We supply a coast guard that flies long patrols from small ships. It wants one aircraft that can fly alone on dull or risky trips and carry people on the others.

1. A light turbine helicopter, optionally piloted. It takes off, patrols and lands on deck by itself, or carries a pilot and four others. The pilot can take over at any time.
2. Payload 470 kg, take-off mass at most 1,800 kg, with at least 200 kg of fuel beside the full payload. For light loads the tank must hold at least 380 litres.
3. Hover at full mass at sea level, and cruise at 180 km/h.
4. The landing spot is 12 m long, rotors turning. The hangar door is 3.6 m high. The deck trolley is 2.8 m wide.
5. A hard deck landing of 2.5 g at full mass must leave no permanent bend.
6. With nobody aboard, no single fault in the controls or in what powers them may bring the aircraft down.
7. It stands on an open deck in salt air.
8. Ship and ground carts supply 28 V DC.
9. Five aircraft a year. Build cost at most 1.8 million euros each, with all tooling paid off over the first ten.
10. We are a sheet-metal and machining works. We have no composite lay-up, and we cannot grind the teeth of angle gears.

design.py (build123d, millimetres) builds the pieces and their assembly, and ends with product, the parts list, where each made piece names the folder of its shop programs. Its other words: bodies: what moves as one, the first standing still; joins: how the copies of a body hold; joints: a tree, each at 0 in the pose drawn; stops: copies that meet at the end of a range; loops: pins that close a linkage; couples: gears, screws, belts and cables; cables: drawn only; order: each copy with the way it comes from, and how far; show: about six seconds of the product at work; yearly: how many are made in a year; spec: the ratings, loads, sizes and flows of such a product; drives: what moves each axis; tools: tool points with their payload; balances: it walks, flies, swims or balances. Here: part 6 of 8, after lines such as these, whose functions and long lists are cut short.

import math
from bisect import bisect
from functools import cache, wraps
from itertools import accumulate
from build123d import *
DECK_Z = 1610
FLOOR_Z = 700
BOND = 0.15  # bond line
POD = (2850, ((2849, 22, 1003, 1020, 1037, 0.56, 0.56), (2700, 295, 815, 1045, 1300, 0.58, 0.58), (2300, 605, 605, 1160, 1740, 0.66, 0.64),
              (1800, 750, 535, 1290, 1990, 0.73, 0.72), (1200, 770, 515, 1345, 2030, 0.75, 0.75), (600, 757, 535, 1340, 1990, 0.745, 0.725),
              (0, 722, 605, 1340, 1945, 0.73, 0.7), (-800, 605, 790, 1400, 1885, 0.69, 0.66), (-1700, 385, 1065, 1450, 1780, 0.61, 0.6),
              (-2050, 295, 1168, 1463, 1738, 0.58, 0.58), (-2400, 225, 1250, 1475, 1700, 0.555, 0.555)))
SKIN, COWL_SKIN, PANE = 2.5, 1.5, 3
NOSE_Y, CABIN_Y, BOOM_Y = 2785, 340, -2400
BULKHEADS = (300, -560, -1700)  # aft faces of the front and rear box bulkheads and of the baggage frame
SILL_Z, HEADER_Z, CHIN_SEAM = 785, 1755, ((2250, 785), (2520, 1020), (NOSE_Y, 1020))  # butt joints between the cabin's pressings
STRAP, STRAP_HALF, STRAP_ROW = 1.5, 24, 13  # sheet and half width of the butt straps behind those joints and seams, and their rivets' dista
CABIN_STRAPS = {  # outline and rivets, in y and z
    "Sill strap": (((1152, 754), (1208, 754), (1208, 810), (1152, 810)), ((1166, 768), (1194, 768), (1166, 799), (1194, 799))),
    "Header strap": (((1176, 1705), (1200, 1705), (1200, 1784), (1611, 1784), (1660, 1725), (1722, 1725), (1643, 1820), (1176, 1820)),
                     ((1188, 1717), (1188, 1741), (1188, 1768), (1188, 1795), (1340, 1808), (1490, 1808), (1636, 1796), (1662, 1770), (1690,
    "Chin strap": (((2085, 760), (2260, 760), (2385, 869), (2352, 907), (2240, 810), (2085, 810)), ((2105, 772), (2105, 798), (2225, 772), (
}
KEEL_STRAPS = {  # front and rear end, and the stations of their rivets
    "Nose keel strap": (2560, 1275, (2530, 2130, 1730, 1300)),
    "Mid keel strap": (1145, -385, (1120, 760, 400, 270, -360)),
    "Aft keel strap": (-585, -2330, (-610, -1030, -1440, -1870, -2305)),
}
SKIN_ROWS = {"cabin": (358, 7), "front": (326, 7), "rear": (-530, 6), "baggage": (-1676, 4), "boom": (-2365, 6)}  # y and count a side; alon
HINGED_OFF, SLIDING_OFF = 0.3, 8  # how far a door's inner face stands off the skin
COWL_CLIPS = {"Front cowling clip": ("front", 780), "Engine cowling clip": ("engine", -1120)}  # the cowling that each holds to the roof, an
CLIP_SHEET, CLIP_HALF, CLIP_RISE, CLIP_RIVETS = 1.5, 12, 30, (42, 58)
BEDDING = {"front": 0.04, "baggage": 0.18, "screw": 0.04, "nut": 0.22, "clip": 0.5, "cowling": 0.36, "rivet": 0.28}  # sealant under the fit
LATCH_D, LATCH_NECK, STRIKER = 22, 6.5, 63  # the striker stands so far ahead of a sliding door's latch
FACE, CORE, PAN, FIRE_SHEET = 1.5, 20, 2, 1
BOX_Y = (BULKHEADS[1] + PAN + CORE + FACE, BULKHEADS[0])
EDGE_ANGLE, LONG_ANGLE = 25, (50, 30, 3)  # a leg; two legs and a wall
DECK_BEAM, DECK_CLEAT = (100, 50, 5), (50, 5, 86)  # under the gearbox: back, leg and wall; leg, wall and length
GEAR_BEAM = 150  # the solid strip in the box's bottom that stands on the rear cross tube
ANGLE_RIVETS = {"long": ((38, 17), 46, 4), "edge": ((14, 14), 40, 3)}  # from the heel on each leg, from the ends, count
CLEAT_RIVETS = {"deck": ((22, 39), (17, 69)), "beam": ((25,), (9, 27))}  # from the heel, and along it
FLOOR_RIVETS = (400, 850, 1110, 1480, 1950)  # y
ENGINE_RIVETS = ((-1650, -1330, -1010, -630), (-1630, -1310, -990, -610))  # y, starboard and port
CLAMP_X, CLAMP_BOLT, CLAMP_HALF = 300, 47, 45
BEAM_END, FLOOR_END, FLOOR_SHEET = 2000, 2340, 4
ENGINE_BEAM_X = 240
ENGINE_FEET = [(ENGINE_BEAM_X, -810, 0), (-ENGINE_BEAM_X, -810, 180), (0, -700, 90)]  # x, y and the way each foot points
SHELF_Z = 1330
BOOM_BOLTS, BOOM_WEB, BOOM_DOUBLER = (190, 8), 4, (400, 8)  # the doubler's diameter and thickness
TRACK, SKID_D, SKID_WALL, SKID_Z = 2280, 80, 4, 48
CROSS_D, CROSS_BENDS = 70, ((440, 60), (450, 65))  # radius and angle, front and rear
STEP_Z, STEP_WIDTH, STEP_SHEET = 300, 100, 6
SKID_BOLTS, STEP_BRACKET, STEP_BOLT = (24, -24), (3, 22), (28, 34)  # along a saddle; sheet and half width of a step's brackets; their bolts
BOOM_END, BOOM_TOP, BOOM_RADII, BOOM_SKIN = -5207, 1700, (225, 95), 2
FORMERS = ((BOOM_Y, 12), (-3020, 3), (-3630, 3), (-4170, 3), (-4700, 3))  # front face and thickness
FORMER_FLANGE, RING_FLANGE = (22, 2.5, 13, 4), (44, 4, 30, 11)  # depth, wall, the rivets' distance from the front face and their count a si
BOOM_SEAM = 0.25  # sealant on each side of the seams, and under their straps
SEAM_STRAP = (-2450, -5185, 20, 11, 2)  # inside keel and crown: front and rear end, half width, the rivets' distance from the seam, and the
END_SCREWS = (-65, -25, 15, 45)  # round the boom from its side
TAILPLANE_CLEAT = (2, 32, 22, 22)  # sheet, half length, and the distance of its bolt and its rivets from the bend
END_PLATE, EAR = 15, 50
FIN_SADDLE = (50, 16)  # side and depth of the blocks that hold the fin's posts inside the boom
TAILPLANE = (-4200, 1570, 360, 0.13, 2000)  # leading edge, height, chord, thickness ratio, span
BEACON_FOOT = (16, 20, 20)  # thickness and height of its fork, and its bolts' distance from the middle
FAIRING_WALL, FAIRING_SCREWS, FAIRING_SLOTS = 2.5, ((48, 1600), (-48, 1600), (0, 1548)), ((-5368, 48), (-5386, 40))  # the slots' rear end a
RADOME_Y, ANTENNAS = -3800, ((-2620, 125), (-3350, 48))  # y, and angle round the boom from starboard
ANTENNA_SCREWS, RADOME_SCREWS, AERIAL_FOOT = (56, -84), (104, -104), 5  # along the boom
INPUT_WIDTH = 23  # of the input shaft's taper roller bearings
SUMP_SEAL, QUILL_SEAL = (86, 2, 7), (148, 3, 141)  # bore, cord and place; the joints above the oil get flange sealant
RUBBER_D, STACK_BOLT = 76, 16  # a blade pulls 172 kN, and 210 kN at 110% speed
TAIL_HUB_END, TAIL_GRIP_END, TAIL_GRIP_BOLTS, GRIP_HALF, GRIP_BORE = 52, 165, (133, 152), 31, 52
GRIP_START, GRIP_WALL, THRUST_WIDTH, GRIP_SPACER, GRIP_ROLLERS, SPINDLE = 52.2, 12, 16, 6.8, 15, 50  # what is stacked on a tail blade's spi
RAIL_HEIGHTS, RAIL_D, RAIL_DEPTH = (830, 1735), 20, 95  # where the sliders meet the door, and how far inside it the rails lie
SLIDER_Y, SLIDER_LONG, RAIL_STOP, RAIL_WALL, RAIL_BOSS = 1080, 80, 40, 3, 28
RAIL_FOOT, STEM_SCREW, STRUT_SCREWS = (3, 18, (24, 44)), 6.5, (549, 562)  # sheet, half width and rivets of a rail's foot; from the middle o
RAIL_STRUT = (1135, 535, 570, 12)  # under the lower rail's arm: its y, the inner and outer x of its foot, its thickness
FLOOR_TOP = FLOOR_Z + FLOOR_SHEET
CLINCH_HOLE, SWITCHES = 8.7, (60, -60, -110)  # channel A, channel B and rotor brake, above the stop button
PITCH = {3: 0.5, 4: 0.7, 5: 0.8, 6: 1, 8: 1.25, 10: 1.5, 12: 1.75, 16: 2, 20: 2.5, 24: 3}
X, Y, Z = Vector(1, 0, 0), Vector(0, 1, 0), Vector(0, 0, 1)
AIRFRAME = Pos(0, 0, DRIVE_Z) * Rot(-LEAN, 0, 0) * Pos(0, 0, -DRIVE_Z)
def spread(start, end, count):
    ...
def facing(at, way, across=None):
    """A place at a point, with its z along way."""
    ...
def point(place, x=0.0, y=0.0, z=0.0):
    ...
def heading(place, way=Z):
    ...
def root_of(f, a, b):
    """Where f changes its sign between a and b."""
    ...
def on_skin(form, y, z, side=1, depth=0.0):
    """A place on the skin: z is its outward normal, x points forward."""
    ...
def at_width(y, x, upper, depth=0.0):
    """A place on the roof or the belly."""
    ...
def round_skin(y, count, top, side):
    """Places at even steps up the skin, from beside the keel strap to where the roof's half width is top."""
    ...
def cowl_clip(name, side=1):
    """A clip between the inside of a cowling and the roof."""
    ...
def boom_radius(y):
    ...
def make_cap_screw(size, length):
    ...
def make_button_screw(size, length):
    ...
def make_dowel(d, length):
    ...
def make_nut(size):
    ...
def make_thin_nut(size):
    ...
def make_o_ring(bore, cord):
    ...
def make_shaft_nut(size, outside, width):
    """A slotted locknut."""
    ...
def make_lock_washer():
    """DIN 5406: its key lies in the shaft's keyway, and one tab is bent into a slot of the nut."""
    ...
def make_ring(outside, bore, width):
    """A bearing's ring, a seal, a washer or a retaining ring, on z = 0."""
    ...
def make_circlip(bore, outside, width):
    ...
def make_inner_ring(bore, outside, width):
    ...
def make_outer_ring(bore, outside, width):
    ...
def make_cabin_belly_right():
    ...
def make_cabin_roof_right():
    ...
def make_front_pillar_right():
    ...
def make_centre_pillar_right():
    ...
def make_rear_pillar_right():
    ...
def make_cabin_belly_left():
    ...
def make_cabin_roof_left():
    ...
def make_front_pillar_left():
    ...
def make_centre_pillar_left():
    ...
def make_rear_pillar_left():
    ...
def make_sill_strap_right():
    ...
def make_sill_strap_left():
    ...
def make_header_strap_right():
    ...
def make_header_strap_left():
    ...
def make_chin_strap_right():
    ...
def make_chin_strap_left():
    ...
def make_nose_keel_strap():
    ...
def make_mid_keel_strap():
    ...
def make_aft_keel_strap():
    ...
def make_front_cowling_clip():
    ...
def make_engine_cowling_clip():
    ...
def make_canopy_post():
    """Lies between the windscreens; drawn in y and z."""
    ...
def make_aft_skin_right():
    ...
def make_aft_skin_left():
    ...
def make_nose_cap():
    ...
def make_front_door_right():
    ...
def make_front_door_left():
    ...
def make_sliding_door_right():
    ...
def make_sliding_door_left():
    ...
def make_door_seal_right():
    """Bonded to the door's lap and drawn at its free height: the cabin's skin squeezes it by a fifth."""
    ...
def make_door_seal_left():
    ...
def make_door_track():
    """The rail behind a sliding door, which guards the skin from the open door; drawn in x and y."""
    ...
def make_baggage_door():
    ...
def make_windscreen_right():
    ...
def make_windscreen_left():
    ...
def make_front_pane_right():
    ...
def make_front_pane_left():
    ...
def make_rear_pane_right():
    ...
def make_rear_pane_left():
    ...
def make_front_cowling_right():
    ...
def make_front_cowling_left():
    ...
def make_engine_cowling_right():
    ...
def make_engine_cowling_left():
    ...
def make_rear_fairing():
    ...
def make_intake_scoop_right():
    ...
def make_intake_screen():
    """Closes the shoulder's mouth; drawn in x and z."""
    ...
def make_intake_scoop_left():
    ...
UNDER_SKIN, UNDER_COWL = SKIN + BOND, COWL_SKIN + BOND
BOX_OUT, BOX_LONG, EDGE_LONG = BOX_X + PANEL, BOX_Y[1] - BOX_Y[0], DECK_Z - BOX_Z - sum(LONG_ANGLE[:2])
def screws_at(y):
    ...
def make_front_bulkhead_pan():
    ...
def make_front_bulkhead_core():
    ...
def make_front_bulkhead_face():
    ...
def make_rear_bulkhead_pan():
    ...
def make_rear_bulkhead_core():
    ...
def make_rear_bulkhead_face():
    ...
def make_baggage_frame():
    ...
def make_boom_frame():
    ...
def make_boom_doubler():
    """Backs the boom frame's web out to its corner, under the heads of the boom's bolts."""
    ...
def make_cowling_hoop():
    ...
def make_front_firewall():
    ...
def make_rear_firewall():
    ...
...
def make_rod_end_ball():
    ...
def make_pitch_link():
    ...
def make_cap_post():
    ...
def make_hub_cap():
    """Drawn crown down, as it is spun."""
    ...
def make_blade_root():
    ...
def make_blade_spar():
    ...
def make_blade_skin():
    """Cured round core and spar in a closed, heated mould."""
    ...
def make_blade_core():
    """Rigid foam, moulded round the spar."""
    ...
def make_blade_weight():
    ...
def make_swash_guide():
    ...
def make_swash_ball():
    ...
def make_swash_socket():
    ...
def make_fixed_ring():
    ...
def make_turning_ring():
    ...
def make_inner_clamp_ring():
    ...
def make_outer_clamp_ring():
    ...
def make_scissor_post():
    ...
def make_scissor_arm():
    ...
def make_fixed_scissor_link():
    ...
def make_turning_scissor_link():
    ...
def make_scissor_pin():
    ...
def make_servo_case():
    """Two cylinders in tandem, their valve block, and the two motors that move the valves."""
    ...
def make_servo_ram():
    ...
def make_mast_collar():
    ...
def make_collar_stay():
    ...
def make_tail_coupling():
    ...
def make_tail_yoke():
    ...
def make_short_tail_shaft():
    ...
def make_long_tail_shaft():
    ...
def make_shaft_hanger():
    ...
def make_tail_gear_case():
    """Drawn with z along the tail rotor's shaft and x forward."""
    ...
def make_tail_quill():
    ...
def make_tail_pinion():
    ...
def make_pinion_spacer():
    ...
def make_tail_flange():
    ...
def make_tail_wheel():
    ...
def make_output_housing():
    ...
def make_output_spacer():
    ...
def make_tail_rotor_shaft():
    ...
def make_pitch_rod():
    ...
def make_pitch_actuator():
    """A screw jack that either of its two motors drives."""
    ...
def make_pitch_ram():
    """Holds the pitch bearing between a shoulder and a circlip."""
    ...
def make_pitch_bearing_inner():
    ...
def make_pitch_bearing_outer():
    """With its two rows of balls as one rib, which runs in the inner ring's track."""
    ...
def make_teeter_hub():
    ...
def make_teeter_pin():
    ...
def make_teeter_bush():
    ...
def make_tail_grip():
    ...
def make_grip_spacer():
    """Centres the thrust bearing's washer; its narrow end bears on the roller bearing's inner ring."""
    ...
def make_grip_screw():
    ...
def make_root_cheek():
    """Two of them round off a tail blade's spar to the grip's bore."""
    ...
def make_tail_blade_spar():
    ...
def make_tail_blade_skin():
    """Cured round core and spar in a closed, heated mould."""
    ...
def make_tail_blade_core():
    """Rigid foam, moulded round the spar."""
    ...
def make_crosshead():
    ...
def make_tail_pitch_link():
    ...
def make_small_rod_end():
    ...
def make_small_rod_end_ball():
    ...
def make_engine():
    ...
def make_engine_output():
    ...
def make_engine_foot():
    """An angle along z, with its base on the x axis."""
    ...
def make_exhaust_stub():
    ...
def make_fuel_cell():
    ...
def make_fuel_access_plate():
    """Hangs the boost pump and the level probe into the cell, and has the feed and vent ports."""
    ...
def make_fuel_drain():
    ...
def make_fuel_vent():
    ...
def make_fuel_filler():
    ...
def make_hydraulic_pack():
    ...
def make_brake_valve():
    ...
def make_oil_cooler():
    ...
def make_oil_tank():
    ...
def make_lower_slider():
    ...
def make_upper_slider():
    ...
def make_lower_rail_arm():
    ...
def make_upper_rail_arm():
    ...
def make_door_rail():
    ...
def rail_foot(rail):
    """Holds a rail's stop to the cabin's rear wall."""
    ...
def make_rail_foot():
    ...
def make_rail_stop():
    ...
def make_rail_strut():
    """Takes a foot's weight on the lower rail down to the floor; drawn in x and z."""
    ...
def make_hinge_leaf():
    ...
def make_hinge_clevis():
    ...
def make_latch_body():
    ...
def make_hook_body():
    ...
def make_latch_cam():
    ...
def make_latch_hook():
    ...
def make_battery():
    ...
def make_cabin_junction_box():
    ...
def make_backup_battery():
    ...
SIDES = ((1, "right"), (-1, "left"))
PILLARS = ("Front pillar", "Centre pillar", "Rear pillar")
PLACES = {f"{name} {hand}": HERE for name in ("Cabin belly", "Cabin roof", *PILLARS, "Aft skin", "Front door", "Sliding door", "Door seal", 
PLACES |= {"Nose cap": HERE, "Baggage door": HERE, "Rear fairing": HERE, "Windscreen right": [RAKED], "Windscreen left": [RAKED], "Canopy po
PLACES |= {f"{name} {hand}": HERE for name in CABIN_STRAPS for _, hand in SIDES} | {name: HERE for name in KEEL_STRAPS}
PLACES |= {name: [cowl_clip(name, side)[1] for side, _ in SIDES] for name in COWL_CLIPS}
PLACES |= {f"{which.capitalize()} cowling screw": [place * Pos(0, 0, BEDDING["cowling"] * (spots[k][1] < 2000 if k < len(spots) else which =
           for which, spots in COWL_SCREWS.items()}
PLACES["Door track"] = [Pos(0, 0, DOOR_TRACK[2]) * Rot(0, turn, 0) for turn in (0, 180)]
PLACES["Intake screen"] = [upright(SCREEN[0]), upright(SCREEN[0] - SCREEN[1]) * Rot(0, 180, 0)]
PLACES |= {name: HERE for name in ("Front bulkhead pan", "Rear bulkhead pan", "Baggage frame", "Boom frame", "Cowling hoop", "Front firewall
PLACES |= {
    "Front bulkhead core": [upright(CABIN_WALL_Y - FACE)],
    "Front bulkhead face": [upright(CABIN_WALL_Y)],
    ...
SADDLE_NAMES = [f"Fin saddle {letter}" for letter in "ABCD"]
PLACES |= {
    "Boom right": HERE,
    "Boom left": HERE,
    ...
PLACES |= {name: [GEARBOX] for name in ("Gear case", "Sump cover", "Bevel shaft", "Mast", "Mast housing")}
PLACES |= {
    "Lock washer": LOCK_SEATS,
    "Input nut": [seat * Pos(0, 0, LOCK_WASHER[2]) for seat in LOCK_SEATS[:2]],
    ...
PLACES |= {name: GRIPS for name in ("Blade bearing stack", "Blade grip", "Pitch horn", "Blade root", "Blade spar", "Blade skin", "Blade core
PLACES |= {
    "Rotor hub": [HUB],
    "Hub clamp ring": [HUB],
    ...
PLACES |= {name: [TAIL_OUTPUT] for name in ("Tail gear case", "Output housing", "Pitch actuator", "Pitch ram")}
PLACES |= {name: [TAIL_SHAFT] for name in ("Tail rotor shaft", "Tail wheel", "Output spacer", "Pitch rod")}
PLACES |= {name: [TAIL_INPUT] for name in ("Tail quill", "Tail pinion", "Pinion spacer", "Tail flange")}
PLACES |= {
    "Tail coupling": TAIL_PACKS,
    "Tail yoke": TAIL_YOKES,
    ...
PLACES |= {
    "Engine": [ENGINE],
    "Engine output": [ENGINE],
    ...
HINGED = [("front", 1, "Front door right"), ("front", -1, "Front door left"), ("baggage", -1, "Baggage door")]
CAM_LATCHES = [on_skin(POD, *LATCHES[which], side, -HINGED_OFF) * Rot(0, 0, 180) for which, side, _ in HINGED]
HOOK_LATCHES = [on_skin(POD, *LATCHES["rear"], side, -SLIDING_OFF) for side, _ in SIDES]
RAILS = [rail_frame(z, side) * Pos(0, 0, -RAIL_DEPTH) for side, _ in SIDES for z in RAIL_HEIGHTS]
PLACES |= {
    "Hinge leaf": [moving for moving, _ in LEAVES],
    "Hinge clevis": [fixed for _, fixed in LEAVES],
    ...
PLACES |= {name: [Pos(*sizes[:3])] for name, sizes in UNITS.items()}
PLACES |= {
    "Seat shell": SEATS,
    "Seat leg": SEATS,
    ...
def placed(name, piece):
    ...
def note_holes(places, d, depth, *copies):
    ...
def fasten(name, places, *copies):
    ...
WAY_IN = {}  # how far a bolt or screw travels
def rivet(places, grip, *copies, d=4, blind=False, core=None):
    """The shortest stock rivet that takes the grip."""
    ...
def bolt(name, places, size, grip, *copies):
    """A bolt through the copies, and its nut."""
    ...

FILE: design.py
def screw(name, places, size, grip, thread, *copies, blind=True, play=1.1):
    """A screw through the copies into the last one, which is tapped."""
    WAY_IN[name] = round(grip + thread + 5)
    fasten(name, places, *copies)
    note_holes(places, round(play * size, 1), grip + 1, *copies[:-1])
    note_holes(places, size, grip + thread, copies[-1])
    if blind:
        note_holes(places, round(size - PITCH[size], 1), grip + thread + 3 * PITCH[size], copies[-1])


def anchor(places, copy):
    """Self-clinching nuts on the back of a sheet."""
    fasten("Anchor nut", places, copy)


def on_leg(copy, way, wall, offsets, stations):
    """Places on that leg of an angle which faces way: inside it, or with no wall on its back."""
    name, _, number = copy.rpartition("-")
    angle = PLACES[name][int(number) - 1]
    first = abs(heading(angle, Y).dot(way)) > 0.9
    return [facing(point(angle, *((s, wall, z) if first else (wall, s, z))), way) for s in offsets for z in stations]


def across(y, way, spots):
    return [facing((x, y, z), way) for x, z in spots]


BULKHEAD_SKINS = (("Rear bulkhead face-1", FACE, "Rear bulkhead core-1", Y), ("Front bulkhead pan-1", PAN, "Front bulkhead core-1", -Y))  # each as the centre box meets it
LEVEL_SKINS = (("Box bottom face-1", "Box bottom core-1", -Z), ("Deck face-2", "Deck core-1", Z))


def rivet_centre_box():
    def to_level(places, top, grip, angle):
        face, core, _ = LEVEL_SKINS[top]
        for place in places:
            rivet([place], grip, angle, face, core="Gear beam-1" if not top and point(place).Y < BOX_Y[0] + GEAR_BEAM else core)

    (legs, end, count), wall = ANGLE_RIVETS["long"], LONG_ANGLE[2]
    for k in range(4):
        angle, stations, side, top = f"Long angle-{k + 1}", spread(end, BOX_LONG - end, count), SIDES[k // 2][0], k % 2
        rivet(on_leg(angle, X * side, 0, [legs[top]], stations), wall + FACE, angle, f"Box side face-{2 + k // 2 * 2}", core=f"Box side core-{k // 2 + 1}")
        to_level(on_leg(angle, LEVEL_SKINS[top][2], 0, [legs[1 - top]], stations), top, wall + FACE, angle)
    legs, end, count = ANGLE_RIVETS["edge"]
    for k in range(8):
        angle, stations = f"Edge angle-{k + 1}", spread(end, EDGE_LONG - end, count)
        skin, thick, core, way = BULKHEAD_SKINS[k % 2 if k < 4 else k // 2 - 2]
        rivet(on_leg(angle, way, 2, legs[:1], stations[::count - 1] if k == 5 else stations), 2 + thick, angle, skin, core=core)  # the drive bay is cut behind the sixth
        if k < 4:
            rivet(on_leg(angle, X * SIDES[k // 2][0], 2, legs[:1], stations), 2 + FACE, angle, f"Box side face-{2 + k // 2 * 2}", core=f"Box side core-{k // 2 + 1}")
        else:
            to_level(on_leg(angle, LEVEL_SKINS[k % 2][2], 2, legs[:1], stations), k % 2, 2 + FACE, angle)
    for k in range(8):
        cleat, wall, (skin, thick, core, way) = f"Deck cleat-{k + 1}", DECK_CLEAT[1], BULKHEAD_SKINS[k // 2 % 2]
        rivet(on_leg(cleat, way, wall, *CLEAT_RIVETS["deck"]), wall + thick, cleat, skin, d=4.8, core=core)
        if k % 2:
            rivet(on_leg(cleat, -X * SIDES[k // 4][0], wall, *CLEAT_RIVETS["deck"]), 2 * wall + DECK_BEAM[2], cleat, f"Deck beam-{k // 4 + 1}", f"Deck cleat-{k}", d=5)


def rivet_beams_and_frames():
    def cleat(number, *legs):
        for way, thick, other, core in legs:
            rivet(on_leg(f"Beam cleat-{number}", way, 3, *CLEAT_RIVETS["beam"]), 3 + thick, f"Beam cleat-{number}", other, core=core)

    for k, ((side, _), beam) in enumerate(zip(SIDES, ("Floor beam-1", "Floor beam left-1"))):
        on_beam, on_engine_beam = (X * side, 3, beam, None), (-X * side, 3, f"Engine beam-{k + 1}", None)
        cleat(k + 1, on_beam, (Y, FACE, "Front bulkhead face-1", "Front bulkhead core-1"))
        cleat(2 * k + 3, on_engine_beam, (Y, PAN, "Baggage frame-1", None))
        cleat(2 * k + 4, on_engine_beam, (-Y, PAN, "Rear bulkhead pan-1", "Rear bulkhead core-1"))
        cleat(k + 7, on_engine_beam, (-Y, 3, "Engine cross beam-1", None))
        cleat(k + 9, on_beam, (Y, 3, "Rear floor frame-1", None))
        cleat(k + 11, on_beam, (Y, 3, "Front floor frame-1", None))
        rivet([Pos(side * CLAMP_X, y, FLOOR_TOP) for y in FLOOR_RIVETS], FLOOR_SHEET + 3, "Cabin floor-1", beam, blind=True)
        rivet([Pos(side * ENGINE_BEAM_X, y, DECK_Z) for y in ENGINE_RIVETS[k]], FIRE_SHEET + 3, "Engine deck-1", f"Engine beam-{k + 1}")
        rivet([Pos(side * 140, ENGINE_FEET[2][1], DECK_Z)], FIRE_SHEET + 3, "Engine deck-1", "Engine cross beam-1")
    front, rear, baggage = BULKHEADS
    rivet(across(baggage + PAN + 3, Y, [(x, 1187) for x in spread(-140, 140, 3)]), PAN + 3, "Baggage floor-1", "Baggage frame-1")
    rivet(across(rear - 3, -Y, [(x, 887) for x in spread(-300, 300, 4)]), PAN + 3, "Baggage floor-1", "Rear bulkhead pan-1", core="Rear bulkhead core-1")
    rivet(across(baggage - 2, -Y, [(x, SHELF_Z - 26) for x in spread(-210, 210, 4)]), PAN + 2, "Radio shelf-1", "Baggage frame-1")
    rivet(across(DOUBLER_Y + 2, Y, [(side * 35, SHELF_Z + 18) for side, _ in SIDES]), 2 + BOOM_DOUBLER[1] + BOOM_WEB, "Radio shelf-1", "Boom doubler-1", "Boom frame-1")
    rivet(across(front - FIRE_SHEET, -Y, [(x, 1870) for x in spread(-210, 210, 4)]), FIRE_SHEET + PAN, "Cowling hoop-1", "Front bulkhead pan-1", core="Front bulkhead core-1")
    rivet(across(rear - FIRE_SHEET, -Y, [(side * 276, z) for side, _ in SIDES for z in spread(1665, 1815, 3)]), FIRE_SHEET + PAN, "Front firewall-1", "Rear bulkhead pan-1", core="Rear bulkhead core-1")
    rivet(across(baggage - FIRE_SHEET, -Y, [(side * 178, z) for side, _ in SIDES for z in (1640, 1690)]), FIRE_SHEET + PAN, "Rear firewall-1", "Baggage frame-1")


def rivet_skins():
    def cabin_piece(place, hand):
        _, y, z = point(place)
        seam = SILL_Z + max(y - CHIN_SEAM[0][0], 0) * (CHIN_SEAM[1][1] - SILL_Z) / (CHIN_SEAM[1][0] - CHIN_SEAM[0][0])
        return f"{'Aft skin' if y < CABIN_Y else 'Cabin belly' if z < seam else 'Cabin roof' if z > HEADER_Z else PILLARS[(y < 1500) + (y < 600)]} {hand}-1"

    frames = {"cabin": ("Front bulkhead pan-1", 50, 4.8), "front": ("Front bulkhead pan-1", 50, 4.8), "rear": ("Rear bulkhead pan-1", 335, 4.8), "baggage": ("Baggage frame-1", 260, 4.8), "boom": ("Boom frame-1", 45, 6.7)}
    for k, (side, hand) in enumerate(SIDES):
        for which, (frame, top, grip) in frames.items():
            for place in round_skin(*SKIN_ROWS[which], top, side):
                rivet([place], grip, cabin_piece(place, hand), frame, blind=True)
        for name, (_, spots) in CABIN_STRAPS.items():
            for place in (on_skin(POD, y, z, side, -BEDDING["screw"]) for y, z in spots):
                rivet([place], 4.3, cabin_piece(place, hand), f"{name} {hand}-1", blind=True)
        for name, (*_, stations) in KEEL_STRAPS.items():
            for place in (at_width(y, side * STRAP_ROW, False, -BOND - STRAP - BEDDING["screw"]) for y in stations):
                rivet([place], 4.3, f"{name}-1", cabin_piece(place, hand), blind=True)
        for name in COWL_CLIPS:
            inside, *_, feet = cowl_clip(name, side)
            rivet(feet, 4.3, f"{name}-{k + 1}", cabin_piece(feet[0], hand), blind=True)
            anchor([inside * Pos(0, 0, CLIP_SHEET)], f"{name}-{k + 1}")
            note_holes([inside * Pos(0, 0, CLIP_SHEET)], CLINCH_HOLE, CLIP_SHEET + 1, f"{name}-{k + 1}")
    for y, frame in zip(BULKHEADS, ("Cowling hoop-1", "Front firewall-1", "Rear firewall-1")):
        anchor([place * facing((0, 0, -UNDER_COWL - FIRE_SHEET - BOND), -Z) for place in screws_at(y)], frame)


def fasten_skid_gear():
    for k, ((side, _), skid) in enumerate(zip(SIDES, ("Skid-1", "Skid left-1"))):
        for n in (0, 1):
            bolt("Skid", [GROUND * saddle_place(n, side) * facing((side * SKID_Z, y, 0), X * side) for y in SKID_BOLTS], 8, 2 * SKID_Z, f"Skid saddle-{2 * k + n + 1}", skid)
        for (seat, *_, feet), name, tube_copy, d in zip(step_brackets(side), ("Leg", "Toe"), ("Front cross tube-1", skid), (CROSS_D, SKID_D)):
            bolt(name, [GROUND * seat * Pos(0, 0, STEP_BRACKET[0])], 8, STEP_BRACKET[0] + d, f"{name} bracket-{k + 1}", tube_copy)
            grip = STEP_BRACKET[0] + STEP_SHEET
            bolt("Step", [GROUND * foot * (facing((0, 0, -grip), -Z) if name == "Leg" else Pos()) for foot in feet], 6, grip, f"{name} bracket-{k + 1}", f"Step-{k + 1}")


FORMER_NAMES = ["Boom ring", "Boom former A", "Boom former B", "Boom former C", "Boom former D"]


def rivet_boom():
    fore, aft, _, row_x, count = SEAM_STRAP
    bays = [fore + 25, *(y for y, _ in FORMERS[1:]), aft - 25]
    stations = [y for a, b in zip(bays, bays[1:]) for y in spread(a - 50, b + 45, count)]
    for k, (side, hand) in enumerate(SIDES):
        skin, turn = f"Boom {hand}-1", lambda angle: 90 - side * (90 - angle)
        for n, (name, (y, _)) in enumerate(zip(FORMER_NAMES, FORMERS)):
            _, wall, back, many = FORMER_FLANGE if n else RING_FLANGE
            angles = spread(-60, 48, many) if n else spread(-84, 68, many)
            rivet([round_boom(y - back, turn(angle)) for angle in angles], BOOM_SKIN + wall + 0.7, skin, f"{name}-1", d=4 if n else 4.8, blind=True)
        for strap, way in (("Boom crown strap-1", 1), ("Boom keel strap-1", -1)):
            rivet([round_boom(y, turn(way * math.degrees(math.acos(row_x / boom_radius(y))))) for y in stations if way > 0 or abs(y - RADOME_Y) > 125], 4, skin, strap, blind=True)
        screw("Boom screw", [round_boom(BOOM_END + END_PLATE / 2, turn(angle)) for angle in END_SCREWS], 5, BOOM_SKIN, 16, skin, "Boom end plate-1")
        for name, (_, saddle) in zip(SADDLE_NAMES[2 * k:2 * k + 2], FIN_SADDLES[2 * k:]):
            screw("Boom screw", [saddle * Pos(x, 0, BOOM_SKIN + BOND / 2) for x in (19, -19)], 5, BOOM_SKIN, FIN_SADDLE[1] + 1, skin, f"{name}-1", blind=False)
        seat, _, _, (foot,) = tailplane_cleat(side)
        rivet([foot * Pos(x, 0) for x in spread(-22, 22, 3)], 4.3, f"Tailplane cleat-{k + 1}", skin, blind=True)
        bolt("Tailplane", [seat * Pos(0, 0, TAILPLANE_CLEAT[0])], 6, TAILPLANE_CLEAT[0] + TAILPLANE[2] * TAILPLANE[3] + 0.7, f"Tailplane cleat-{k + 1}", "Tailplane-1", "Tailplane spar-1")


def fasten_tail_fittings():
    for copy, place, screws, skin in zip(("Satellite antenna-1", "Satellite antenna-2", "Link radome-1"), aerial_places(), (ANTENNA_SCREWS, ANTENNA_SCREWS, RADOME_SCREWS), ("Boom left-1", "Boom right-1", None)):
        heads = [place * Pos(x, 0, AERIAL_FOOT) for x in screws]
        fasten("Aerial screw" if skin else "Radome screw", heads, copy, skin or "Boom keel strap-1")
        sheets, depth = ([skin], BOOM_SKIN) if skin else (["Boom keel strap-1"], BOOM_SKIN + BOOM_SEAM + STRAP)
        anchor([head * facing((0, 0, -AERIAL_FOOT - depth - 0.1), -Z) for head in heads], sheets[-1])
        note_holes(heads, CLINCH_HOLE, AERIAL_FOOT + depth + 1, *sheets)
    note_holes(aerial_places()[2:], 16, 6, "Boom keel strap-1")
    thick, high, apart_by = BEACON_FOOT
    bolt("Beacon", [PLACES["Beacon"][0] * facing((x, thick / 2, high / 2), Y) for x in (apart_by, -apart_by)], 6, thick, "Beacon-1", "Fin plate-1")
    heads = [facing((x, BOOM_END - 6, z), -Y) for x, z in FAIRING_SCREWS]
    fasten("Fairing screw", heads, "Tail fairing-1", "Boom end plate-1")
    WAY_IN["Fairing screw"] = 240
    note_holes(heads, 6, 7 + END_PLATE, "Boom end plate-1")


def stem_screws(rail, x, depth):
    """Two screws through the face that lies depth under the skin, into the stem of a slider or rail arm."""
    side, heads = math.copysign(1, point(rail).X), []
    for u in (x + STEM_SCREW, x - STEM_SCREW):
        face = lambda s: on_skin(POD, *tuple(point(rail, u, 0, s))[1:], side)
        reach = root_of(lambda s: (point(rail, u, 0, s) - point(face(s))).dot(heading(face(s))) + depth, RAIL_DEPTH - 15, RAIL_DEPTH + 10)
        normal = heading(rail.inverse() * face(reach))
        heads.append(rail * facing((u, 0, reach + BEDDING["screw"]), (normal.X, 0, normal.Z)))
    return heads


def fasten_door_fittings():
    through = RAIL_STRUT[0] + RAIL_STRUT[3] / 2 - SLIDER_Y
    for n, rail in enumerate(RAILS):
        (side, hand), level, k = SIDES[n // 2], ("Lower", "Upper")[n % 2], n // 2 + 1
        arm, tube_copy, foot, up = f"{level} rail arm-{k}", f"Door rail-{n + 1}", f"Rail foot-{n + 1}", Y * math.copysign(1, heading(rail, Y).Z)
        screw("Stem screw", stem_screws(rail, 0, -SLIDING_OFF - SKIN), 5, SKIN, 16, f"Sliding door {hand}-1", f"{level} slider-{k}")
        screw("Stem screw", stem_screws(rail, SLIDER_LONG, 0), 5, SKIN, 16, f"Centre pillar {hand}-1", arm)
        head, (seat, *_, rivets) = rail * facing(X * through + up * (RAIL_BOSS / 2), up), rail_foot(rail)
        rivet(rivets, RAIL_FOOT[0] + FACE, foot, "Front bulkhead face-1", core="Front bulkhead core-1")
        bolt("Rail", [seat * Pos(0, 0, RAIL_FOOT[0])], 5, RAIL_FOOT[0] + RAIL_BOSS, foot, f"Rail stop-{n + 1}", tube_copy)
        if n % 2:
            bolt("Rail", [head], 5, RAIL_BOSS, arm, tube_copy)
        else:
            screw("Rail screw", [head], 5, RAIL_BOSS, 14, arm, tube_copy, f"Rail strut-{k}", play=1.06)
            screw("Strut screw", [facing((side * x, SLIDER_Y + through, FLOOR_Z), -Z) for x in STRUT_SCREWS], 5, FLOOR_SHEET, 14, "Cabin floor-1", f"Rail strut-{k}")
    doors = [name for *_, name in HINGED] + [f"Sliding door {hand}" for _, hand in SIDES]
    for latch, name, body in zip(CAM_LATCHES + HOOK_LATCHES, doors, ("Latch body-1", "Latch body-2", "Latch body-3", "Hook body-1", "Hook body-2")):
        fasten("Latch nut", [latch * Pos(0, 0, SKIN + BEDDING["rivet"])], name + "-1", body)


rivet_centre_box()
rivet_beams_and_frames()
rivet_skins()
fasten_skid_gear()
rivet_boom()
fasten_tail_fittings()
fasten_door_fittings()
WAY_IN |= {"Leg bolt": 130, "Toe bolt": 130, "Leg nut": 50, "Toe nut": 50}

if __name__ == "__main__":
    assembly = Compound(children=[
        AIRFRAME * PLACES["Cabin belly right"][0] * make_cabin_belly_right(),  # Cabin belly right-1
        AIRFRAME * PLACES["Cabin belly left"][0] * make_cabin_belly_left(),  # Cabin belly left-1
        AIRFRAME * PLACES["Cabin roof right"][0] * make_cabin_roof_right(),  # Cabin roof right-1
        AIRFRAME * PLACES["Cabin roof left"][0] * make_cabin_roof_left(),  # Cabin roof left-1
        AIRFRAME * PLACES["Front pillar right"][0] * make_front_pillar_right(),  # Front pillar right-1
        AIRFRAME * PLACES["Front pillar left"][0] * make_front_pillar_left(),  # Front pillar left-1
        AIRFRAME * PLACES["Centre pillar right"][0] * make_centre_pillar_right(),  # Centre pillar right-1
        AIRFRAME * PLACES["Centre pillar left"][0] * make_centre_pillar_left(),  # Centre pillar left-1
        AIRFRAME * PLACES["Rear pillar right"][0] * make_rear_pillar_right(),  # Rear pillar right-1
        AIRFRAME * PLACES["Rear pillar left"][0] * make_rear_pillar_left(),  # Rear pillar left-1
        AIRFRAME * PLACES["Aft skin right"][0] * make_aft_skin_right(),  # Aft skin right-1
        AIRFRAME * PLACES["Aft skin left"][0] * make_aft_skin_left(),  # Aft skin left-1
        AIRFRAME * PLACES["Front door right"][0] * make_front_door_right(),  # Front door right-1
        AIRFRAME * PLACES["Front door left"][0] * make_front_door_left(),  # Front door left-1
        AIRFRAME * PLACES["Sliding door right"][0] * make_sliding_door_right(),  # Sliding door right-1
        AIRFRAME * PLACES["Sliding door left"][0] * make_sliding_door_left(),  # Sliding door left-1
        AIRFRAME * PLACES["Door seal right"][0] * make_door_seal_right(),  # Door seal right-1
        AIRFRAME * PLACES["Door seal left"][0] * make_door_seal_left(),  # Door seal left-1
        *placed("Door track", make_door_track()),  # Door track
        AIRFRAME * PLACES["Front pane right"][0] * make_front_pane_right(),  # Front pane right-1
        AIRFRAME * PLACES["Front pane left"][0] * make_front_pane_left(),  # Front pane left-1
        AIRFRAME * PLACES["Rear pane right"][0] * make_rear_pane_right(),  # Rear pane right-1
        AIRFRAME * PLACES["Rear pane left"][0] * make_rear_pane_left(),  # Rear pane left-1
        AIRFRAME * PLACES["Front cowling right"][0] * make_front_cowling_right(),  # Front cowling right-1
        AIRFRAME * PLACES["Front cowling left"][0] * make_front_cowling_left(),  # Front cowling left-1
        AIRFRAME * PLACES["Engine cowling right"][0] * make_engine_cowling_right(),  # Engine cowling right-1
        AIRFRAME * PLACES["Engine cowling left"][0] * make_engine_cowling_left(),  # Engine cowling left-1
        AIRFRAME * PLACES["Intake scoop right"][0] * make_intake_scoop_right(),  # Intake scoop right-1
        AIRFRAME * PLACES["Intake scoop left"][0] * make_intake_scoop_left(),  # Intake scoop left-1
        AIRFRAME * PLACES["Nose cap"][0] * make_nose_cap(),  # Nose cap-1
        AIRFRAME * PLACES["Baggage door"][0] * make_baggage_door(),  # Baggage door-1
        AIRFRAME * PLACES["Rear fairing"][0] * make_rear_fairing(),  # Rear fairing-1
        AIRFRAME * PLACES["Windscreen right"][0] * make_windscreen_right(),  # Windscreen right-1
        AIRFRAME * PLACES["Windscreen left"][0] * make_windscreen_left(),  # Windscreen left-1
        AIRFRAME * PLACES["Canopy post"][0] * make_canopy_post(),  # Canopy post-1
        AIRFRAME * PLACES["Sill strap right"][0] * make_sill_strap_right(),  # Sill strap right-1
        AIRFRAME * PLACES["Sill strap left"][0] * make_sill_strap_left(),  # Sill strap left-1
        AIRFRAME * PLACES["Header strap right"][0] * make_header_strap_right(),  # Header strap right-1
        AIRFRAME * PLACES["Header strap left"][0] * make_header_strap_left(),  # Header strap left-1
        AIRFRAME * PLACES["Chin strap right"][0] * make_chin_strap_right(),  # Chin strap right-1
        AIRFRAME * PLACES["Chin strap left"][0] * make_chin_strap_left(),  # Chin strap left-1
        AIRFRAME * PLACES["Nose keel strap"][0] * make_nose_keel_strap(),  # Nose keel strap-1
        AIRFRAME * PLACES["Mid keel strap"][0] * make_mid_keel_strap(),  # Mid keel strap-1
        AIRFRAME * PLACES["Aft keel strap"][0] * make_aft_keel_strap(),  # Aft keel strap-1
        *placed("Front cowling clip", make_front_cowling_clip()),  # Front cowling clip
        *placed("Engine cowling clip", make_engine_cowling_clip()),  # Engine cowling clip
        *placed("Intake screen", make_intake_screen()),  # Intake screen
        AIRFRAME * PLACES["Front bulkhead pan"][0] * make_front_bulkhead_pan(),  # Front bulkhead pan-1
        AIRFRAME * PLACES["Rear bulkhead pan"][0] * make_rear_bulkhead_pan(),  # Rear bulkhead pan-1
        AIRFRAME * PLACES["Baggage frame"][0] * make_baggage_frame(),  # Baggage frame-1
        AIRFRAME * PLACES["Boom frame"][0] * make_boom_frame(),  # Boom frame-1
        AIRFRAME * PLACES["Boom doubler"][0] * make_boom_doubler(),  # Boom doubler-1
        AIRFRAME * PLACES["Cowling hoop"][0] * make_cowling_hoop(),  # Cowling hoop-1
        AIRFRAME * PLACES["Front firewall"][0] * make_front_firewall(),  # Front firewall-1
        AIRFRAME * PLACES["Rear firewall"][0] * make_rear_firewall(),  # Rear firewall-1
        AIRFRAME * PLACES["Baggage floor"][0] * make_baggage_floor(),  # Baggage floor-1
        AIRFRAME * PLACES["Radio shelf"][0] * make_radio_shelf(),  # Radio shelf-1
        AIRFRAME * PLACES["Front bulkhead core"][0] * make_front_bulkhead_core(),  # Front bulkhead core-1
        AIRFRAME * PLACES["Front bulkhead face"][0] * make_front_bulkhead_face(),  # Front bulkhead face-1
        AIRFRAME * PLACES["Rear bulkhead core"][0] * make_rear_bulkhead_core(),  # Rear bulkhead core-1
        AIRFRAME * PLACES["Rear bulkhead face"][0] * make_rear_bulkhead_face(),  # Rear bulkhead face-1
        *placed("Box side face", make_box_side_face()),  # Box side face
        *placed("Box side core", make_box_side_core()),  # Box side core
        *placed("Deck face", make_deck_face()),  # Deck face
        AIRFRAME * PLACES["Deck core"][0] * make_deck_core(),  # Deck core-1

        *placed("Box bottom face", make_box_bottom_face()),  # Box bottom face
        AIRFRAME * PLACES["Box bottom core"][0] * make_box_bottom_core(),  # Box bottom core-1
        AIRFRAME * PLACES["Gear beam"][0] * make_gear_beam(),  # Gear beam-1
        *placed("Deck insert", make_deck_insert()),  # Deck insert
        *placed("Panel insert", make_panel_insert()),  # Panel insert
        *placed("Long angle", make_long_angle()),  # Long angle
        *placed("Edge angle", make_edge_angle()),  # Edge angle
        *placed("Deck beam", make_deck_beam()),  # Deck beam
        *placed("Deck cleat", make_deck_cleat()),  # Deck cleat
        AIRFRAME * PLACES["Floor beam"][0] * make_floor_beam(),  # Floor beam-1
        AIRFRAME * PLACES["Floor beam left"][0] * make_floor_beam_left(),  # Floor beam left-1
        AIRFRAME * PLACES["Rear floor frame"][0] * make_rear_floor_frame(),  # Rear floor frame-1
        AIRFRAME * PLACES["Front floor frame"][0] * make_front_floor_frame(),  # Front floor frame-1
        *placed("Cabin bow", make_cabin_bow()),  # Cabin bow
        *placed("Aft bow", make_aft_bow()),  # Aft bow
        AIRFRAME * PLACES["Cabin floor"][0] * make_cabin_floor(),  # Cabin floor-1
        AIRFRAME * PLACES["Engine deck"][0] * make_engine_deck(),  # Engine deck-1
        *placed("Engine beam", make_engine_beam()),  # Engine beam
        AIRFRAME * PLACES["Engine cross beam"][0] * make_engine_cross_beam(),  # Engine cross beam-1
        *placed("Beam cleat", make_beam_cleat()),  # Beam cleat
        AIRFRAME * PLACES["Front cross tube"][0] * make_front_cross_tube(),  # Front cross tube-1
        AIRFRAME * PLACES["Rear cross tube"][0] * make_rear_cross_tube(),  # Rear cross tube-1
        *placed("Skid saddle", make_skid_saddle()),  # Skid saddle
        AIRFRAME * PLACES["Skid"][0] * make_skid(),  # Skid-1
        AIRFRAME * PLACES["Skid left"][0] * make_skid_left(),  # Skid left-1
        *placed("Skid bolt", make_cap_screw(8, 110)),  # Skid bolt
        *placed("Skid cap", make_skid_cap()),  # Skid cap
        *placed("Step", make_step()),  # Step
        *placed("Leg bracket", make_leg_bracket()),  # Leg bracket
        *placed("Toe bracket", make_toe_bracket()),  # Toe bracket
        *placed("Foot peg", make_foot_peg()),  # Foot peg
        *placed("Peg cap", make_peg_cap()),  # Peg cap
        *placed("Tube clamp", make_tube_clamp()),  # Tube clamp
        *placed("Clamp bolt", make_cap_screw(10, 110)),  # Clamp bolt
        AIRFRAME * PLACES["Boom right"][0] * make_boom_right(),  # Boom right-1
        AIRFRAME * PLACES["Boom left"][0] * make_boom_left(),  # Boom left-1
        AIRFRAME * PLACES["Boom crown strap"][0] * make_boom_crown_strap(),  # Boom crown strap-1
        AIRFRAME * PLACES["Boom keel strap"][0] * make_boom_keel_strap(),  # Boom keel strap-1
        AIRFRAME * PLACES["Boom ring"][0] * make_boom_ring(),  # Boom ring-1
        AIRFRAME * PLACES["Boom former A"][0] * make_boom_former_a(),  # Boom former A-1
        AIRFRAME * PLACES["Boom former B"][0] * make_boom_former_b(),  # Boom former B-1
        AIRFRAME * PLACES["Boom former C"][0] * make_boom_former_c(),  # Boom former C-1
        AIRFRAME * PLACES["Boom former D"][0] * make_boom_former_d(),  # Boom former D-1
        AIRFRAME * PLACES["Boom end plate"][0] * make_boom_end_plate(),  # Boom end plate-1
        AIRFRAME * PLACES["Fin saddle A"][0] * make_fin_saddle_a(),  # Fin saddle A-1
        AIRFRAME * PLACES["Fin saddle B"][0] * make_fin_saddle_b(),  # Fin saddle B-1
        AIRFRAME * PLACES["Fin saddle C"][0] * make_fin_saddle_c(),  # Fin saddle C-1
        AIRFRAME * PLACES["Fin saddle D"][0] * make_fin_saddle_d(),  # Fin saddle D-1
        AIRFRAME * PLACES["Shaft cover"][0] * make_shaft_cover(),  # Shaft cover-1
        *placed("Cover screw", make_button_screw(5, 10)),  # Cover screw
        AIRFRAME * PLACES["Tailplane"][0] * make_tailplane(),  # Tailplane-1
        AIRFRAME * PLACES["Tailplane spar"][0] * make_tailplane_spar(),  # Tailplane spar-1
        *placed("Tailplane rib", make_tailplane_rib()),  # Tailplane rib
        *placed("Tailplane cleat", make_tailplane_cleat()),  # Tailplane cleat
        *placed("Tailplane bolt", make_cap_screw(6, 60)),  # Tailplane bolt
        *placed("End fin", make_end_fin()),  # End fin
        *placed("Lower end fin", make_lower_end_fin()),  # Lower end fin
        *placed("End fin screw", make_button_screw(8, 50)),  # End fin screw
        *placed("Position light", make_position_light()),  # Position light
        AIRFRAME * PLACES["Fin plate"][0] * make_fin_plate(),  # Fin plate-1
        AIRFRAME * PLACES["Fin skin right"][0] * make_fin_skin_right(),  # Fin skin right-1
        AIRFRAME * PLACES["Fin skin left"][0] * make_fin_skin_left(),  # Fin skin left-1
        *placed("Fin post", make_fin_post()),  # Fin post
        AIRFRAME * PLACES["Tail guard"][0] * make_tail_guard(),  # Tail guard-1
        AIRFRAME * PLACES["Guard plug"][0] * make_guard_plug(),  # Guard plug-1
        AIRFRAME * PLACES["Guard shoe"][0] * make_guard_shoe(),  # Guard shoe-1
        AIRFRAME * PLACES["Beacon"][0] * make_beacon(),  # Beacon-1
        AIRFRAME * PLACES["Tail fairing"][0] * make_tail_fairing(),  # Tail fairing-1
        AIRFRAME * PLACES["Tail light"][0] * make_tail_light(),  # Tail light-1
        *placed("Satellite antenna", make_satellite_antenna()),  # Satellite antenna
        AIRFRAME * PLACES["Link radome"][0] * make_link_radome(),  # Link radome-1
        AIRFRAME * PLACES["Gear case"][0] * make_gear_case(),  # Gear case-1
        AIRFRAME * PLACES["Sump cover"][0] * make_sump_cover(),  # Sump cover-1
        AIRFRAME * PLACES["Bevel shaft"][0] * make_bevel_shaft(),  # Bevel shaft-1
        AIRFRAME * PLACES["Mast"][0] * make_mast(),  # Mast-1
        AIRFRAME * PLACES["Mast housing"][0] * make_mast_housing(),  # Mast housing-1
        AIRFRAME * PLACES["Bevel wheel"][0] * make_bevel_wheel(),  # Bevel wheel-1
        *placed("Sump O-ring", make_o_ring(*SUMP_SEAL[:2])),  # Sump O-ring
        AIRFRAME * PLACES["Quill O-ring"][0] * make_o_ring(*QUILL_SEAL[:2]),  # Quill O-ring-1
        *placed("Oil jet", make_oil_jet()),  # Oil jet
        *placed("Filler plug", make_filler_plug()),  # Filler plug
        *placed("Level glass", make_level_glass()),  # Level glass
        *placed("Drain plug", make_drain_plug()),  # Drain plug
        AIRFRAME * PLACES["Sump bearing inner"][0] * make_inner_ring(40, 68, 15),  # Sump bearing inner-1
        AIRFRAME * PLACES["Sump bearing outer"][0] * make_outer_ring(40, 68, 15),  # Sump bearing outer-1
        AIRFRAME * PLACES["Oil pump"][0] * make_oil_pump(),  # Oil pump-1
        AIRFRAME * PLACES["Oil pump rotor"][0] * make_oil_pump_rotor(),  # Oil pump rotor-1
        AIRFRAME * PLACES["Bevel pinion"][0] * make_bevel_pinion(),  # Bevel pinion-1
        AIRFRAME * PLACES["Input shaft"][0] * make_input_shaft(),  # Input shaft-1
        AIRFRAME * PLACES["Input quill"][0] * make_input_quill(),  # Input quill-1
        *placed("Input bearing inner", make_inner_ring(60, 95, INPUT_WIDTH)),  # Input bearing inner
        *placed("Input bearing outer", make_outer_ring(60, 95, INPUT_WIDTH)),  # Input bearing outer
        AIRFRAME * PLACES["Input seal"][0] * make_ring(95, 70, 10),  # Input seal-1
        AIRFRAME * PLACES["Brake disc"][0] * make_brake_disc(),  # Brake disc-1
        *placed("Lock washer", make_lock_washer()),  # Lock washer
        AIRFRAME * PLACES["Caliper bracket"][0] * make_caliper_bracket(),  # Caliper bracket-1
        AIRFRAME * PLACES["Brake caliper"][0] * make_brake_caliper(),  # Brake caliper-1
        *placed("Caliper bolt", make_cap_screw(8, 20)),  # Caliper bolt
        *placed("Bearing wall", make_bearing_wall()),  # Bearing wall
        *placed("Wall bearing inner", make_inner_ring(60, 95, 18)),  # Wall bearing inner
        *placed("Wall bearing outer", make_outer_ring(60, 95, 18)),  # Wall bearing outer
        *placed("Wall circlip", make_circlip(87, 98.4, 3)),  # Wall circlip
        *placed("Ring gear", make_ring_gear()),  # Ring gear
        *placed("Sun gear", make_sun_gear()),  # Sun gear
        *placed("Planet gear", make_planet_gear()),  # Planet gear
        *placed("Needle bearing", make_needle_bearing()),  # Needle bearing
        *placed("Planet pin", make_planet_pin()),  # Planet pin
        *placed("Planet cage", make_planet_cage()),  # Planet cage
        AIRFRAME * PLACES["First carrier"][0] * make_first_carrier(),  # First carrier-1
        AIRFRAME * PLACES["Mast carrier"][0] * make_mast_carrier(),  # Mast carrier-1
        *placed("Mast bearing inner", make_inner_ring(80, 125, 22)),  # Mast bearing inner
        *placed("Mast bearing outer", make_outer_ring(80, 125, 22)),  # Mast bearing outer
        AIRFRAME * PLACES["Mast circlip"][0] * make_circlip(114, 128.9, 4),  # Mast circlip-1
        *placed("Stack stud", make_stack_stud()),  # Stack stud
        *placed("Gearbox sensor", make_gearbox_sensor()),  # Gearbox sensor
        *placed("Gearbox mount", make_gearbox_mount()),  # Gearbox mount
        *placed("Foot bolt", make_cap_screw(12, 40)),  # Foot bolt
        *placed("Main coupling", make_main_coupling()),  # Main coupling
        *placed("Drive yoke", make_drive_yoke()),  # Drive yoke
        AIRFRAME * PLACES["Drive tube"][0] * make_drive_tube(),  # Drive tube-1
        *placed("Blade bearing stack", make_blade_bearing_stack()),  # Blade bearing stack
        *placed("Blade grip", make_blade_grip()),  # Blade grip
        *placed("Pitch horn", make_pitch_horn()),  # Pitch horn
        *placed("Blade root", make_blade_root()),  # Blade root
        *placed("Blade spar", make_blade_spar()),  # Blade spar
        *placed("Blade skin", make_blade_skin()),  # Blade skin
        *placed("Blade core", make_blade_core()),  # Blade core
        AIRFRAME * PLACES["Rotor hub"][0] * make_rotor_hub(),  # Rotor hub-1
        AIRFRAME * PLACES["Hub clamp ring"][0] * make_hub_clamp_ring(),  # Hub clamp ring-1
        AIRFRAME * PLACES["Droop ring"][0] * make_droop_ring(),  # Droop ring-1
        *placed("Blade bearing seat", make_blade_bearing_seat()),  # Blade bearing seat
        *placed("Seat bolt", make_cap_screw(10, 60)),  # Seat bolt
        *placed("Grip bolt", make_cap_screw(STACK_BOLT, 160)),  # Grip bolt
        *placed("Grip nut", make_nut(STACK_BOLT)),  # Grip nut
        *placed("Horn bolt", make_cap_screw(10, 40)),  # Horn bolt
        *placed("Blade bolt", make_cap_screw(20, 100)),  # Blade bolt
        *placed("Blade nut", make_nut(20)),  # Blade nut
        *placed("Blade weight", make_blade_weight()),  # Blade weight
        *placed("Damper standoff", make_damper_standoff()),  # Damper standoff
        *placed("Damper case", make_damper_case()),  # Damper case
        *placed("Damper rod", make_damper_rod()),  # Damper rod
        *placed("Pitch link", make_pitch_link()),  # Pitch link
        *placed("Servo case", make_servo_case()),  # Servo case
        *placed("Servo ram", make_servo_ram()),  # Servo ram
        *placed("Rod end", make_rod_end()),  # Rod end
        *placed("Rod end ball", make_rod_end_ball()),  # Rod end ball
        *placed("Ball bolt", make_cap_screw(10, 45)),  # Ball bolt
        *placed("Damper bolt", make_cap_screw(10, 90)),  # Damper bolt
        *placed("Cap post", make_cap_post()),  # Cap post
        *placed("Post bolt", make_cap_screw(8, 55)),  # Post bolt
        AIRFRAME * PLACES["Hub cap"][0] * make_hub_cap(),  # Hub cap-1
        AIRFRAME * PLACES["Swash guide"][0] * make_swash_guide(),  # Swash guide-1
        AIRFRAME * PLACES["Mast seal"][0] * make_ring(100, 80, 10),  # Mast seal-1
        *placed("Guide bolt", make_cap_screw(8, 35)),  # Guide bolt
        AIRFRAME * PLACES["Guide circlip"][0] * make_circlip(86.6, 101, 3),  # Guide circlip-1
        AIRFRAME * PLACES["Swash ball"][0] * make_swash_ball(),  # Swash ball-1
        AIRFRAME * PLACES["Swash socket"][0] * make_swash_socket(),  # Swash socket-1
        AIRFRAME * PLACES["Fixed ring"][0] * make_fixed_ring(),  # Fixed ring-1
        AIRFRAME * PLACES["Turning ring"][0] * make_turning_ring(),  # Turning ring-1
        AIRFRAME * PLACES["Swash bearing inner"][0] * make_inner_ring(170, 215, 22),  # Swash bearing inner-1
        AIRFRAME * PLACES["Swash bearing outer"][0] * make_outer_ring(170, 215, 22),  # Swash bearing outer-1
        AIRFRAME * PLACES["Inner clamp ring"][0] * make_inner_clamp_ring(),  # Inner clamp ring-1
        AIRFRAME * PLACES["Outer clamp ring"][0] * make_outer_clamp_ring(),  # Outer clamp ring-1
        *placed("Scissor post", make_scissor_post()),  # Scissor post
        *placed("Turning post screw", make_cap_screw(6, 55)),  # Turning post screw
        *placed("Scissor arm", make_scissor_arm()),  # Scissor arm
        AIRFRAME * PLACES["Fixed scissor link"][0] * make_fixed_scissor_link(),  # Fixed scissor link-1
        AIRFRAME * PLACES["Turning scissor link"][0] * make_turning_scissor_link(),  # Turning scissor link-1
        *placed("Scissor pin", make_scissor_pin()),  # Scissor pin
        *placed("Collar stay", make_collar_stay()),  # Collar stay
        AIRFRAME * PLACES["Mast collar"][0] * make_mast_collar(),  # Mast collar-1
        *placed("Collar screw", make_cap_screw(6, 10)),  # Collar screw
        AIRFRAME * PLACES["Tail gear case"][0] * make_tail_gear_case(),  # Tail gear case-1
        AIRFRAME * PLACES["Output housing"][0] * make_output_housing(),  # Output housing-1
        AIRFRAME * PLACES["Pitch actuator"][0] * make_pitch_actuator(),  # Pitch actuator-1
        AIRFRAME * PLACES["Pitch ram"][0] * make_pitch_ram(),  # Pitch ram-1
        AIRFRAME * PLACES["Tail rotor shaft"][0] * make_tail_rotor_shaft(),  # Tail rotor shaft-1
        AIRFRAME * PLACES["Tail wheel"][0] * make_tail_wheel(),  # Tail wheel-1
        AIRFRAME * PLACES["Output spacer"][0] * make_output_spacer(),  # Output spacer-1
        AIRFRAME * PLACES["Pitch rod"][0] * make_pitch_rod(),  # Pitch rod-1
        AIRFRAME * PLACES["Tail quill"][0] * make_tail_quill(),  # Tail quill-1
        AIRFRAME * PLACES["Tail pinion"][0] * make_tail_pinion(),  # Tail pinion-1
        AIRFRAME * PLACES["Pinion spacer"][0] * make_pinion_spacer(),  # Pinion spacer-1
        AIRFRAME * PLACES["Tail flange"][0] * make_tail_flange(),  # Tail flange-1
        *placed("Tail coupling", make_tail_coupling()),  # Tail coupling
        *placed("Tail yoke", make_tail_yoke()),  # Tail yoke
        *placed("Yoke pin", make_dowel(6, 36)),  # Yoke pin
        AIRFRAME * PLACES["Short tail shaft"][0] * make_short_tail_shaft(),  # Short tail shaft-1
        AIRFRAME * PLACES["Long tail shaft"][0] * make_long_tail_shaft(),  # Long tail shaft-1
        *placed("Tail yoke bolt", make_cap_screw(6, 16)),  # Tail yoke bolt
        *placed("Shaft hanger", make_shaft_hanger()),  # Shaft hanger
        *placed("Hanger bearing inner", make_inner_ring(30, 55, 13)),  # Hanger bearing inner
        *placed("Hanger bearing outer", make_outer_ring(30, 55, 13)),  # Hanger bearing outer
        *placed("Pinion bearing inner", make_inner_ring(25, 47, 12)),  # Pinion bearing inner
        *placed("Pinion bearing outer", make_outer_ring(25, 47, 12)),  # Pinion bearing outer
        AIRFRAME * PLACES["Pinion seal"][0] * make_ring(47, 35, 7),  # Pinion seal-1
        AIRFRAME * PLACES["Pinion nut"][0] * make_thin_nut(16),  # Pinion nut-1
        *placed("Tail case bolt", make_cap_screw(8, 40)),  # Tail case bolt
        *placed("Output bearing inner", make_inner_ring(30, 55, 13)),  # Output bearing inner
        *placed("Output bearing outer", make_outer_ring(30, 55, 13)),  # Output bearing outer
        AIRFRAME * PLACES["Output seal"][0] * make_ring(55, 35, 8),  # Output seal-1
        *placed("Rod bush", make_ring(16, 14.06, 15)),  # Rod bush
        AIRFRAME * PLACES["Rod seal"][0] * make_ring(24, 14, 7),  # Rod seal-1
        AIRFRAME * PLACES["Drive pin"][0] * make_dowel(5, 28),  # Drive pin-1
        AIRFRAME * PLACES["Pitch bearing inner"][0] * make_pitch_bearing_inner(),  # Pitch bearing inner-1
        AIRFRAME * PLACES["Pitch bearing outer"][0] * make_pitch_bearing_outer(),  # Pitch bearing outer-1
        AIRFRAME * PLACES["Pitch circlip"][0] * make_circlip(24, 31.3, 1.2),  # Pitch circlip-1
        AIRFRAME * PLACES["Teeter hub"][0] * make_teeter_hub(),  # Teeter hub-1
        *placed("Teeter pin", make_teeter_pin()),  # Teeter pin
        *placed("Teeter bush", make_teeter_bush()),  # Teeter bush
        *placed("Tail grip", make_tail_grip()),  # Tail grip
        *placed("Grip needle cup", make_ring(26, 20.03, GRIP_WALL)),  # Grip needle cup
        *placed("Thrust bearing outer", make_ring(GRIP_BORE, 32, THRUST_WIDTH - 4.3)),  # Thrust bearing outer
        *placed("Thrust bearing inner", make_ring(GRIP_BORE - 0.2, 30, 4.25)),  # Thrust bearing inner
        *placed("Grip spacer", make_grip_spacer()),  # Grip spacer
        *placed("Grip bearing inner", make_inner_ring(20, GRIP_BORE, GRIP_ROLLERS)),  # Grip bearing inner
        *placed("Grip bearing outer", make_outer_ring(20, GRIP_BORE, GRIP_ROLLERS)),  # Grip bearing outer
        *placed("Grip screw", make_grip_screw()),  # Grip screw
        *placed("Root cheek", make_root_cheek()),  # Root cheek
        *placed("Tail blade spar", make_tail_blade_spar()),  # Tail blade spar
        *placed("Tail blade core", make_tail_blade_core()),  # Tail blade core
        *placed("Tail blade skin", make_tail_blade_skin()),  # Tail blade skin
        *placed("Tail blade bolt", make_cap_screw(8, 75)),  # Tail blade bolt
        AIRFRAME * PLACES["Crosshead"][0] * make_crosshead(),  # Crosshead-1
        *placed("Tail pitch link", make_tail_pitch_link()),  # Tail pitch link
        *placed("Small rod end", make_small_rod_end()),  # Small rod end
        *placed("Small rod end ball", make_small_rod_end_ball()),  # Small rod end ball
        *placed("Small rod end nut", make_thin_nut(6)),  # Small rod end nut
        *placed("Small ball bolt", make_cap_screw(6, 28)),  # Small ball bolt
        AIRFRAME * PLACES["Engine"][0] * make_engine(),  # Engine-1
        AIRFRAME * PLACES["Engine output"][0] * make_engine_output(),  # Engine output-1
        *placed("Engine foot", make_engine_foot()),  # Engine foot
        *placed("Engine bolt", make_cap_screw(12, 30)),  # Engine bolt
        *placed("Exhaust stub", make_exhaust_stub()),  # Exhaust stub
        *placed("Exhaust clamp", make_ring(184, 180, 20)),  # Exhaust clamp
        AIRFRAME * PLACES["Fuel cell"][0] * make_fuel_cell(),  # Fuel cell-1
        AIRFRAME * PLACES["Fuel filler"][0] * make_fuel_filler(),  # Fuel filler-1
        AIRFRAME * PLACES["Fuel access plate"][0] * make_fuel_access_plate(),  # Fuel access plate-1
        AIRFRAME * PLACES["Fuel drain"][0] * make_fuel_drain(),  # Fuel drain-1
        AIRFRAME * PLACES["Fuel vent"][0] * make_fuel_vent(),  # Fuel vent-1
        *placed("Hydraulic pack", make_hydraulic_pack()),  # Hydraulic pack
        AIRFRAME * PLACES["Brake valve"][0] * make_brake_valve(),  # Brake valve-1
        AIRFRAME * PLACES["Oil cooler"][0] * make_oil_cooler(),  # Oil cooler-1
        AIRFRAME * PLACES["Oil tank"][0] * make_oil_tank(),  # Oil tank-1
        *placed("Hinge leaf", make_hinge_leaf()),  # Hinge leaf
        *placed("Hinge clevis", make_hinge_clevis()),  # Hinge clevis
        *placed("Latch body", make_latch_body()),  # Latch body
        *placed("Latch cam", make_latch_cam()),  # Latch cam
        *placed("Hook body", make_hook_body()),  # Hook body
        *placed("Latch hook", make_latch_hook()),  # Latch hook
        *placed("Striker screw", make_button_screw(6, 20)),  # Striker screw
        *placed("Lower slider", make_lower_slider()),  # Lower slider
        *placed("Upper slider", make_upper_slider()),  # Upper slider
        *placed("Lower rail arm", make_lower_rail_arm()),  # Lower rail arm
        *placed("Upper rail arm", make_upper_rail_arm()),  # Upper rail arm
        *placed("Door rail", make_door_rail()),  # Door rail
        *placed("Rail foot", make_rail_foot()),  # Rail foot
        *placed("Rail stop", make_rail_stop()),  # Rail stop
        *placed("Rail strut", make_rail_strut()),  # Rail strut
        *placed("Rail nut", make_nut(5)),  # Rail nut
        *placed("Latch nut", make_shaft_nut(LATCH_D, 30, 3)),  # Latch nut
        AIRFRAME * PLACES["Battery"][0] * make_battery(),  # Battery-1
        AIRFRAME * PLACES["Cabin junction box"][0] * make_cabin_junction_box(),  # Cabin junction box-1
        AIRFRAME * PLACES["Backup battery"][0] * make_backup_battery(),  # Backup battery-1
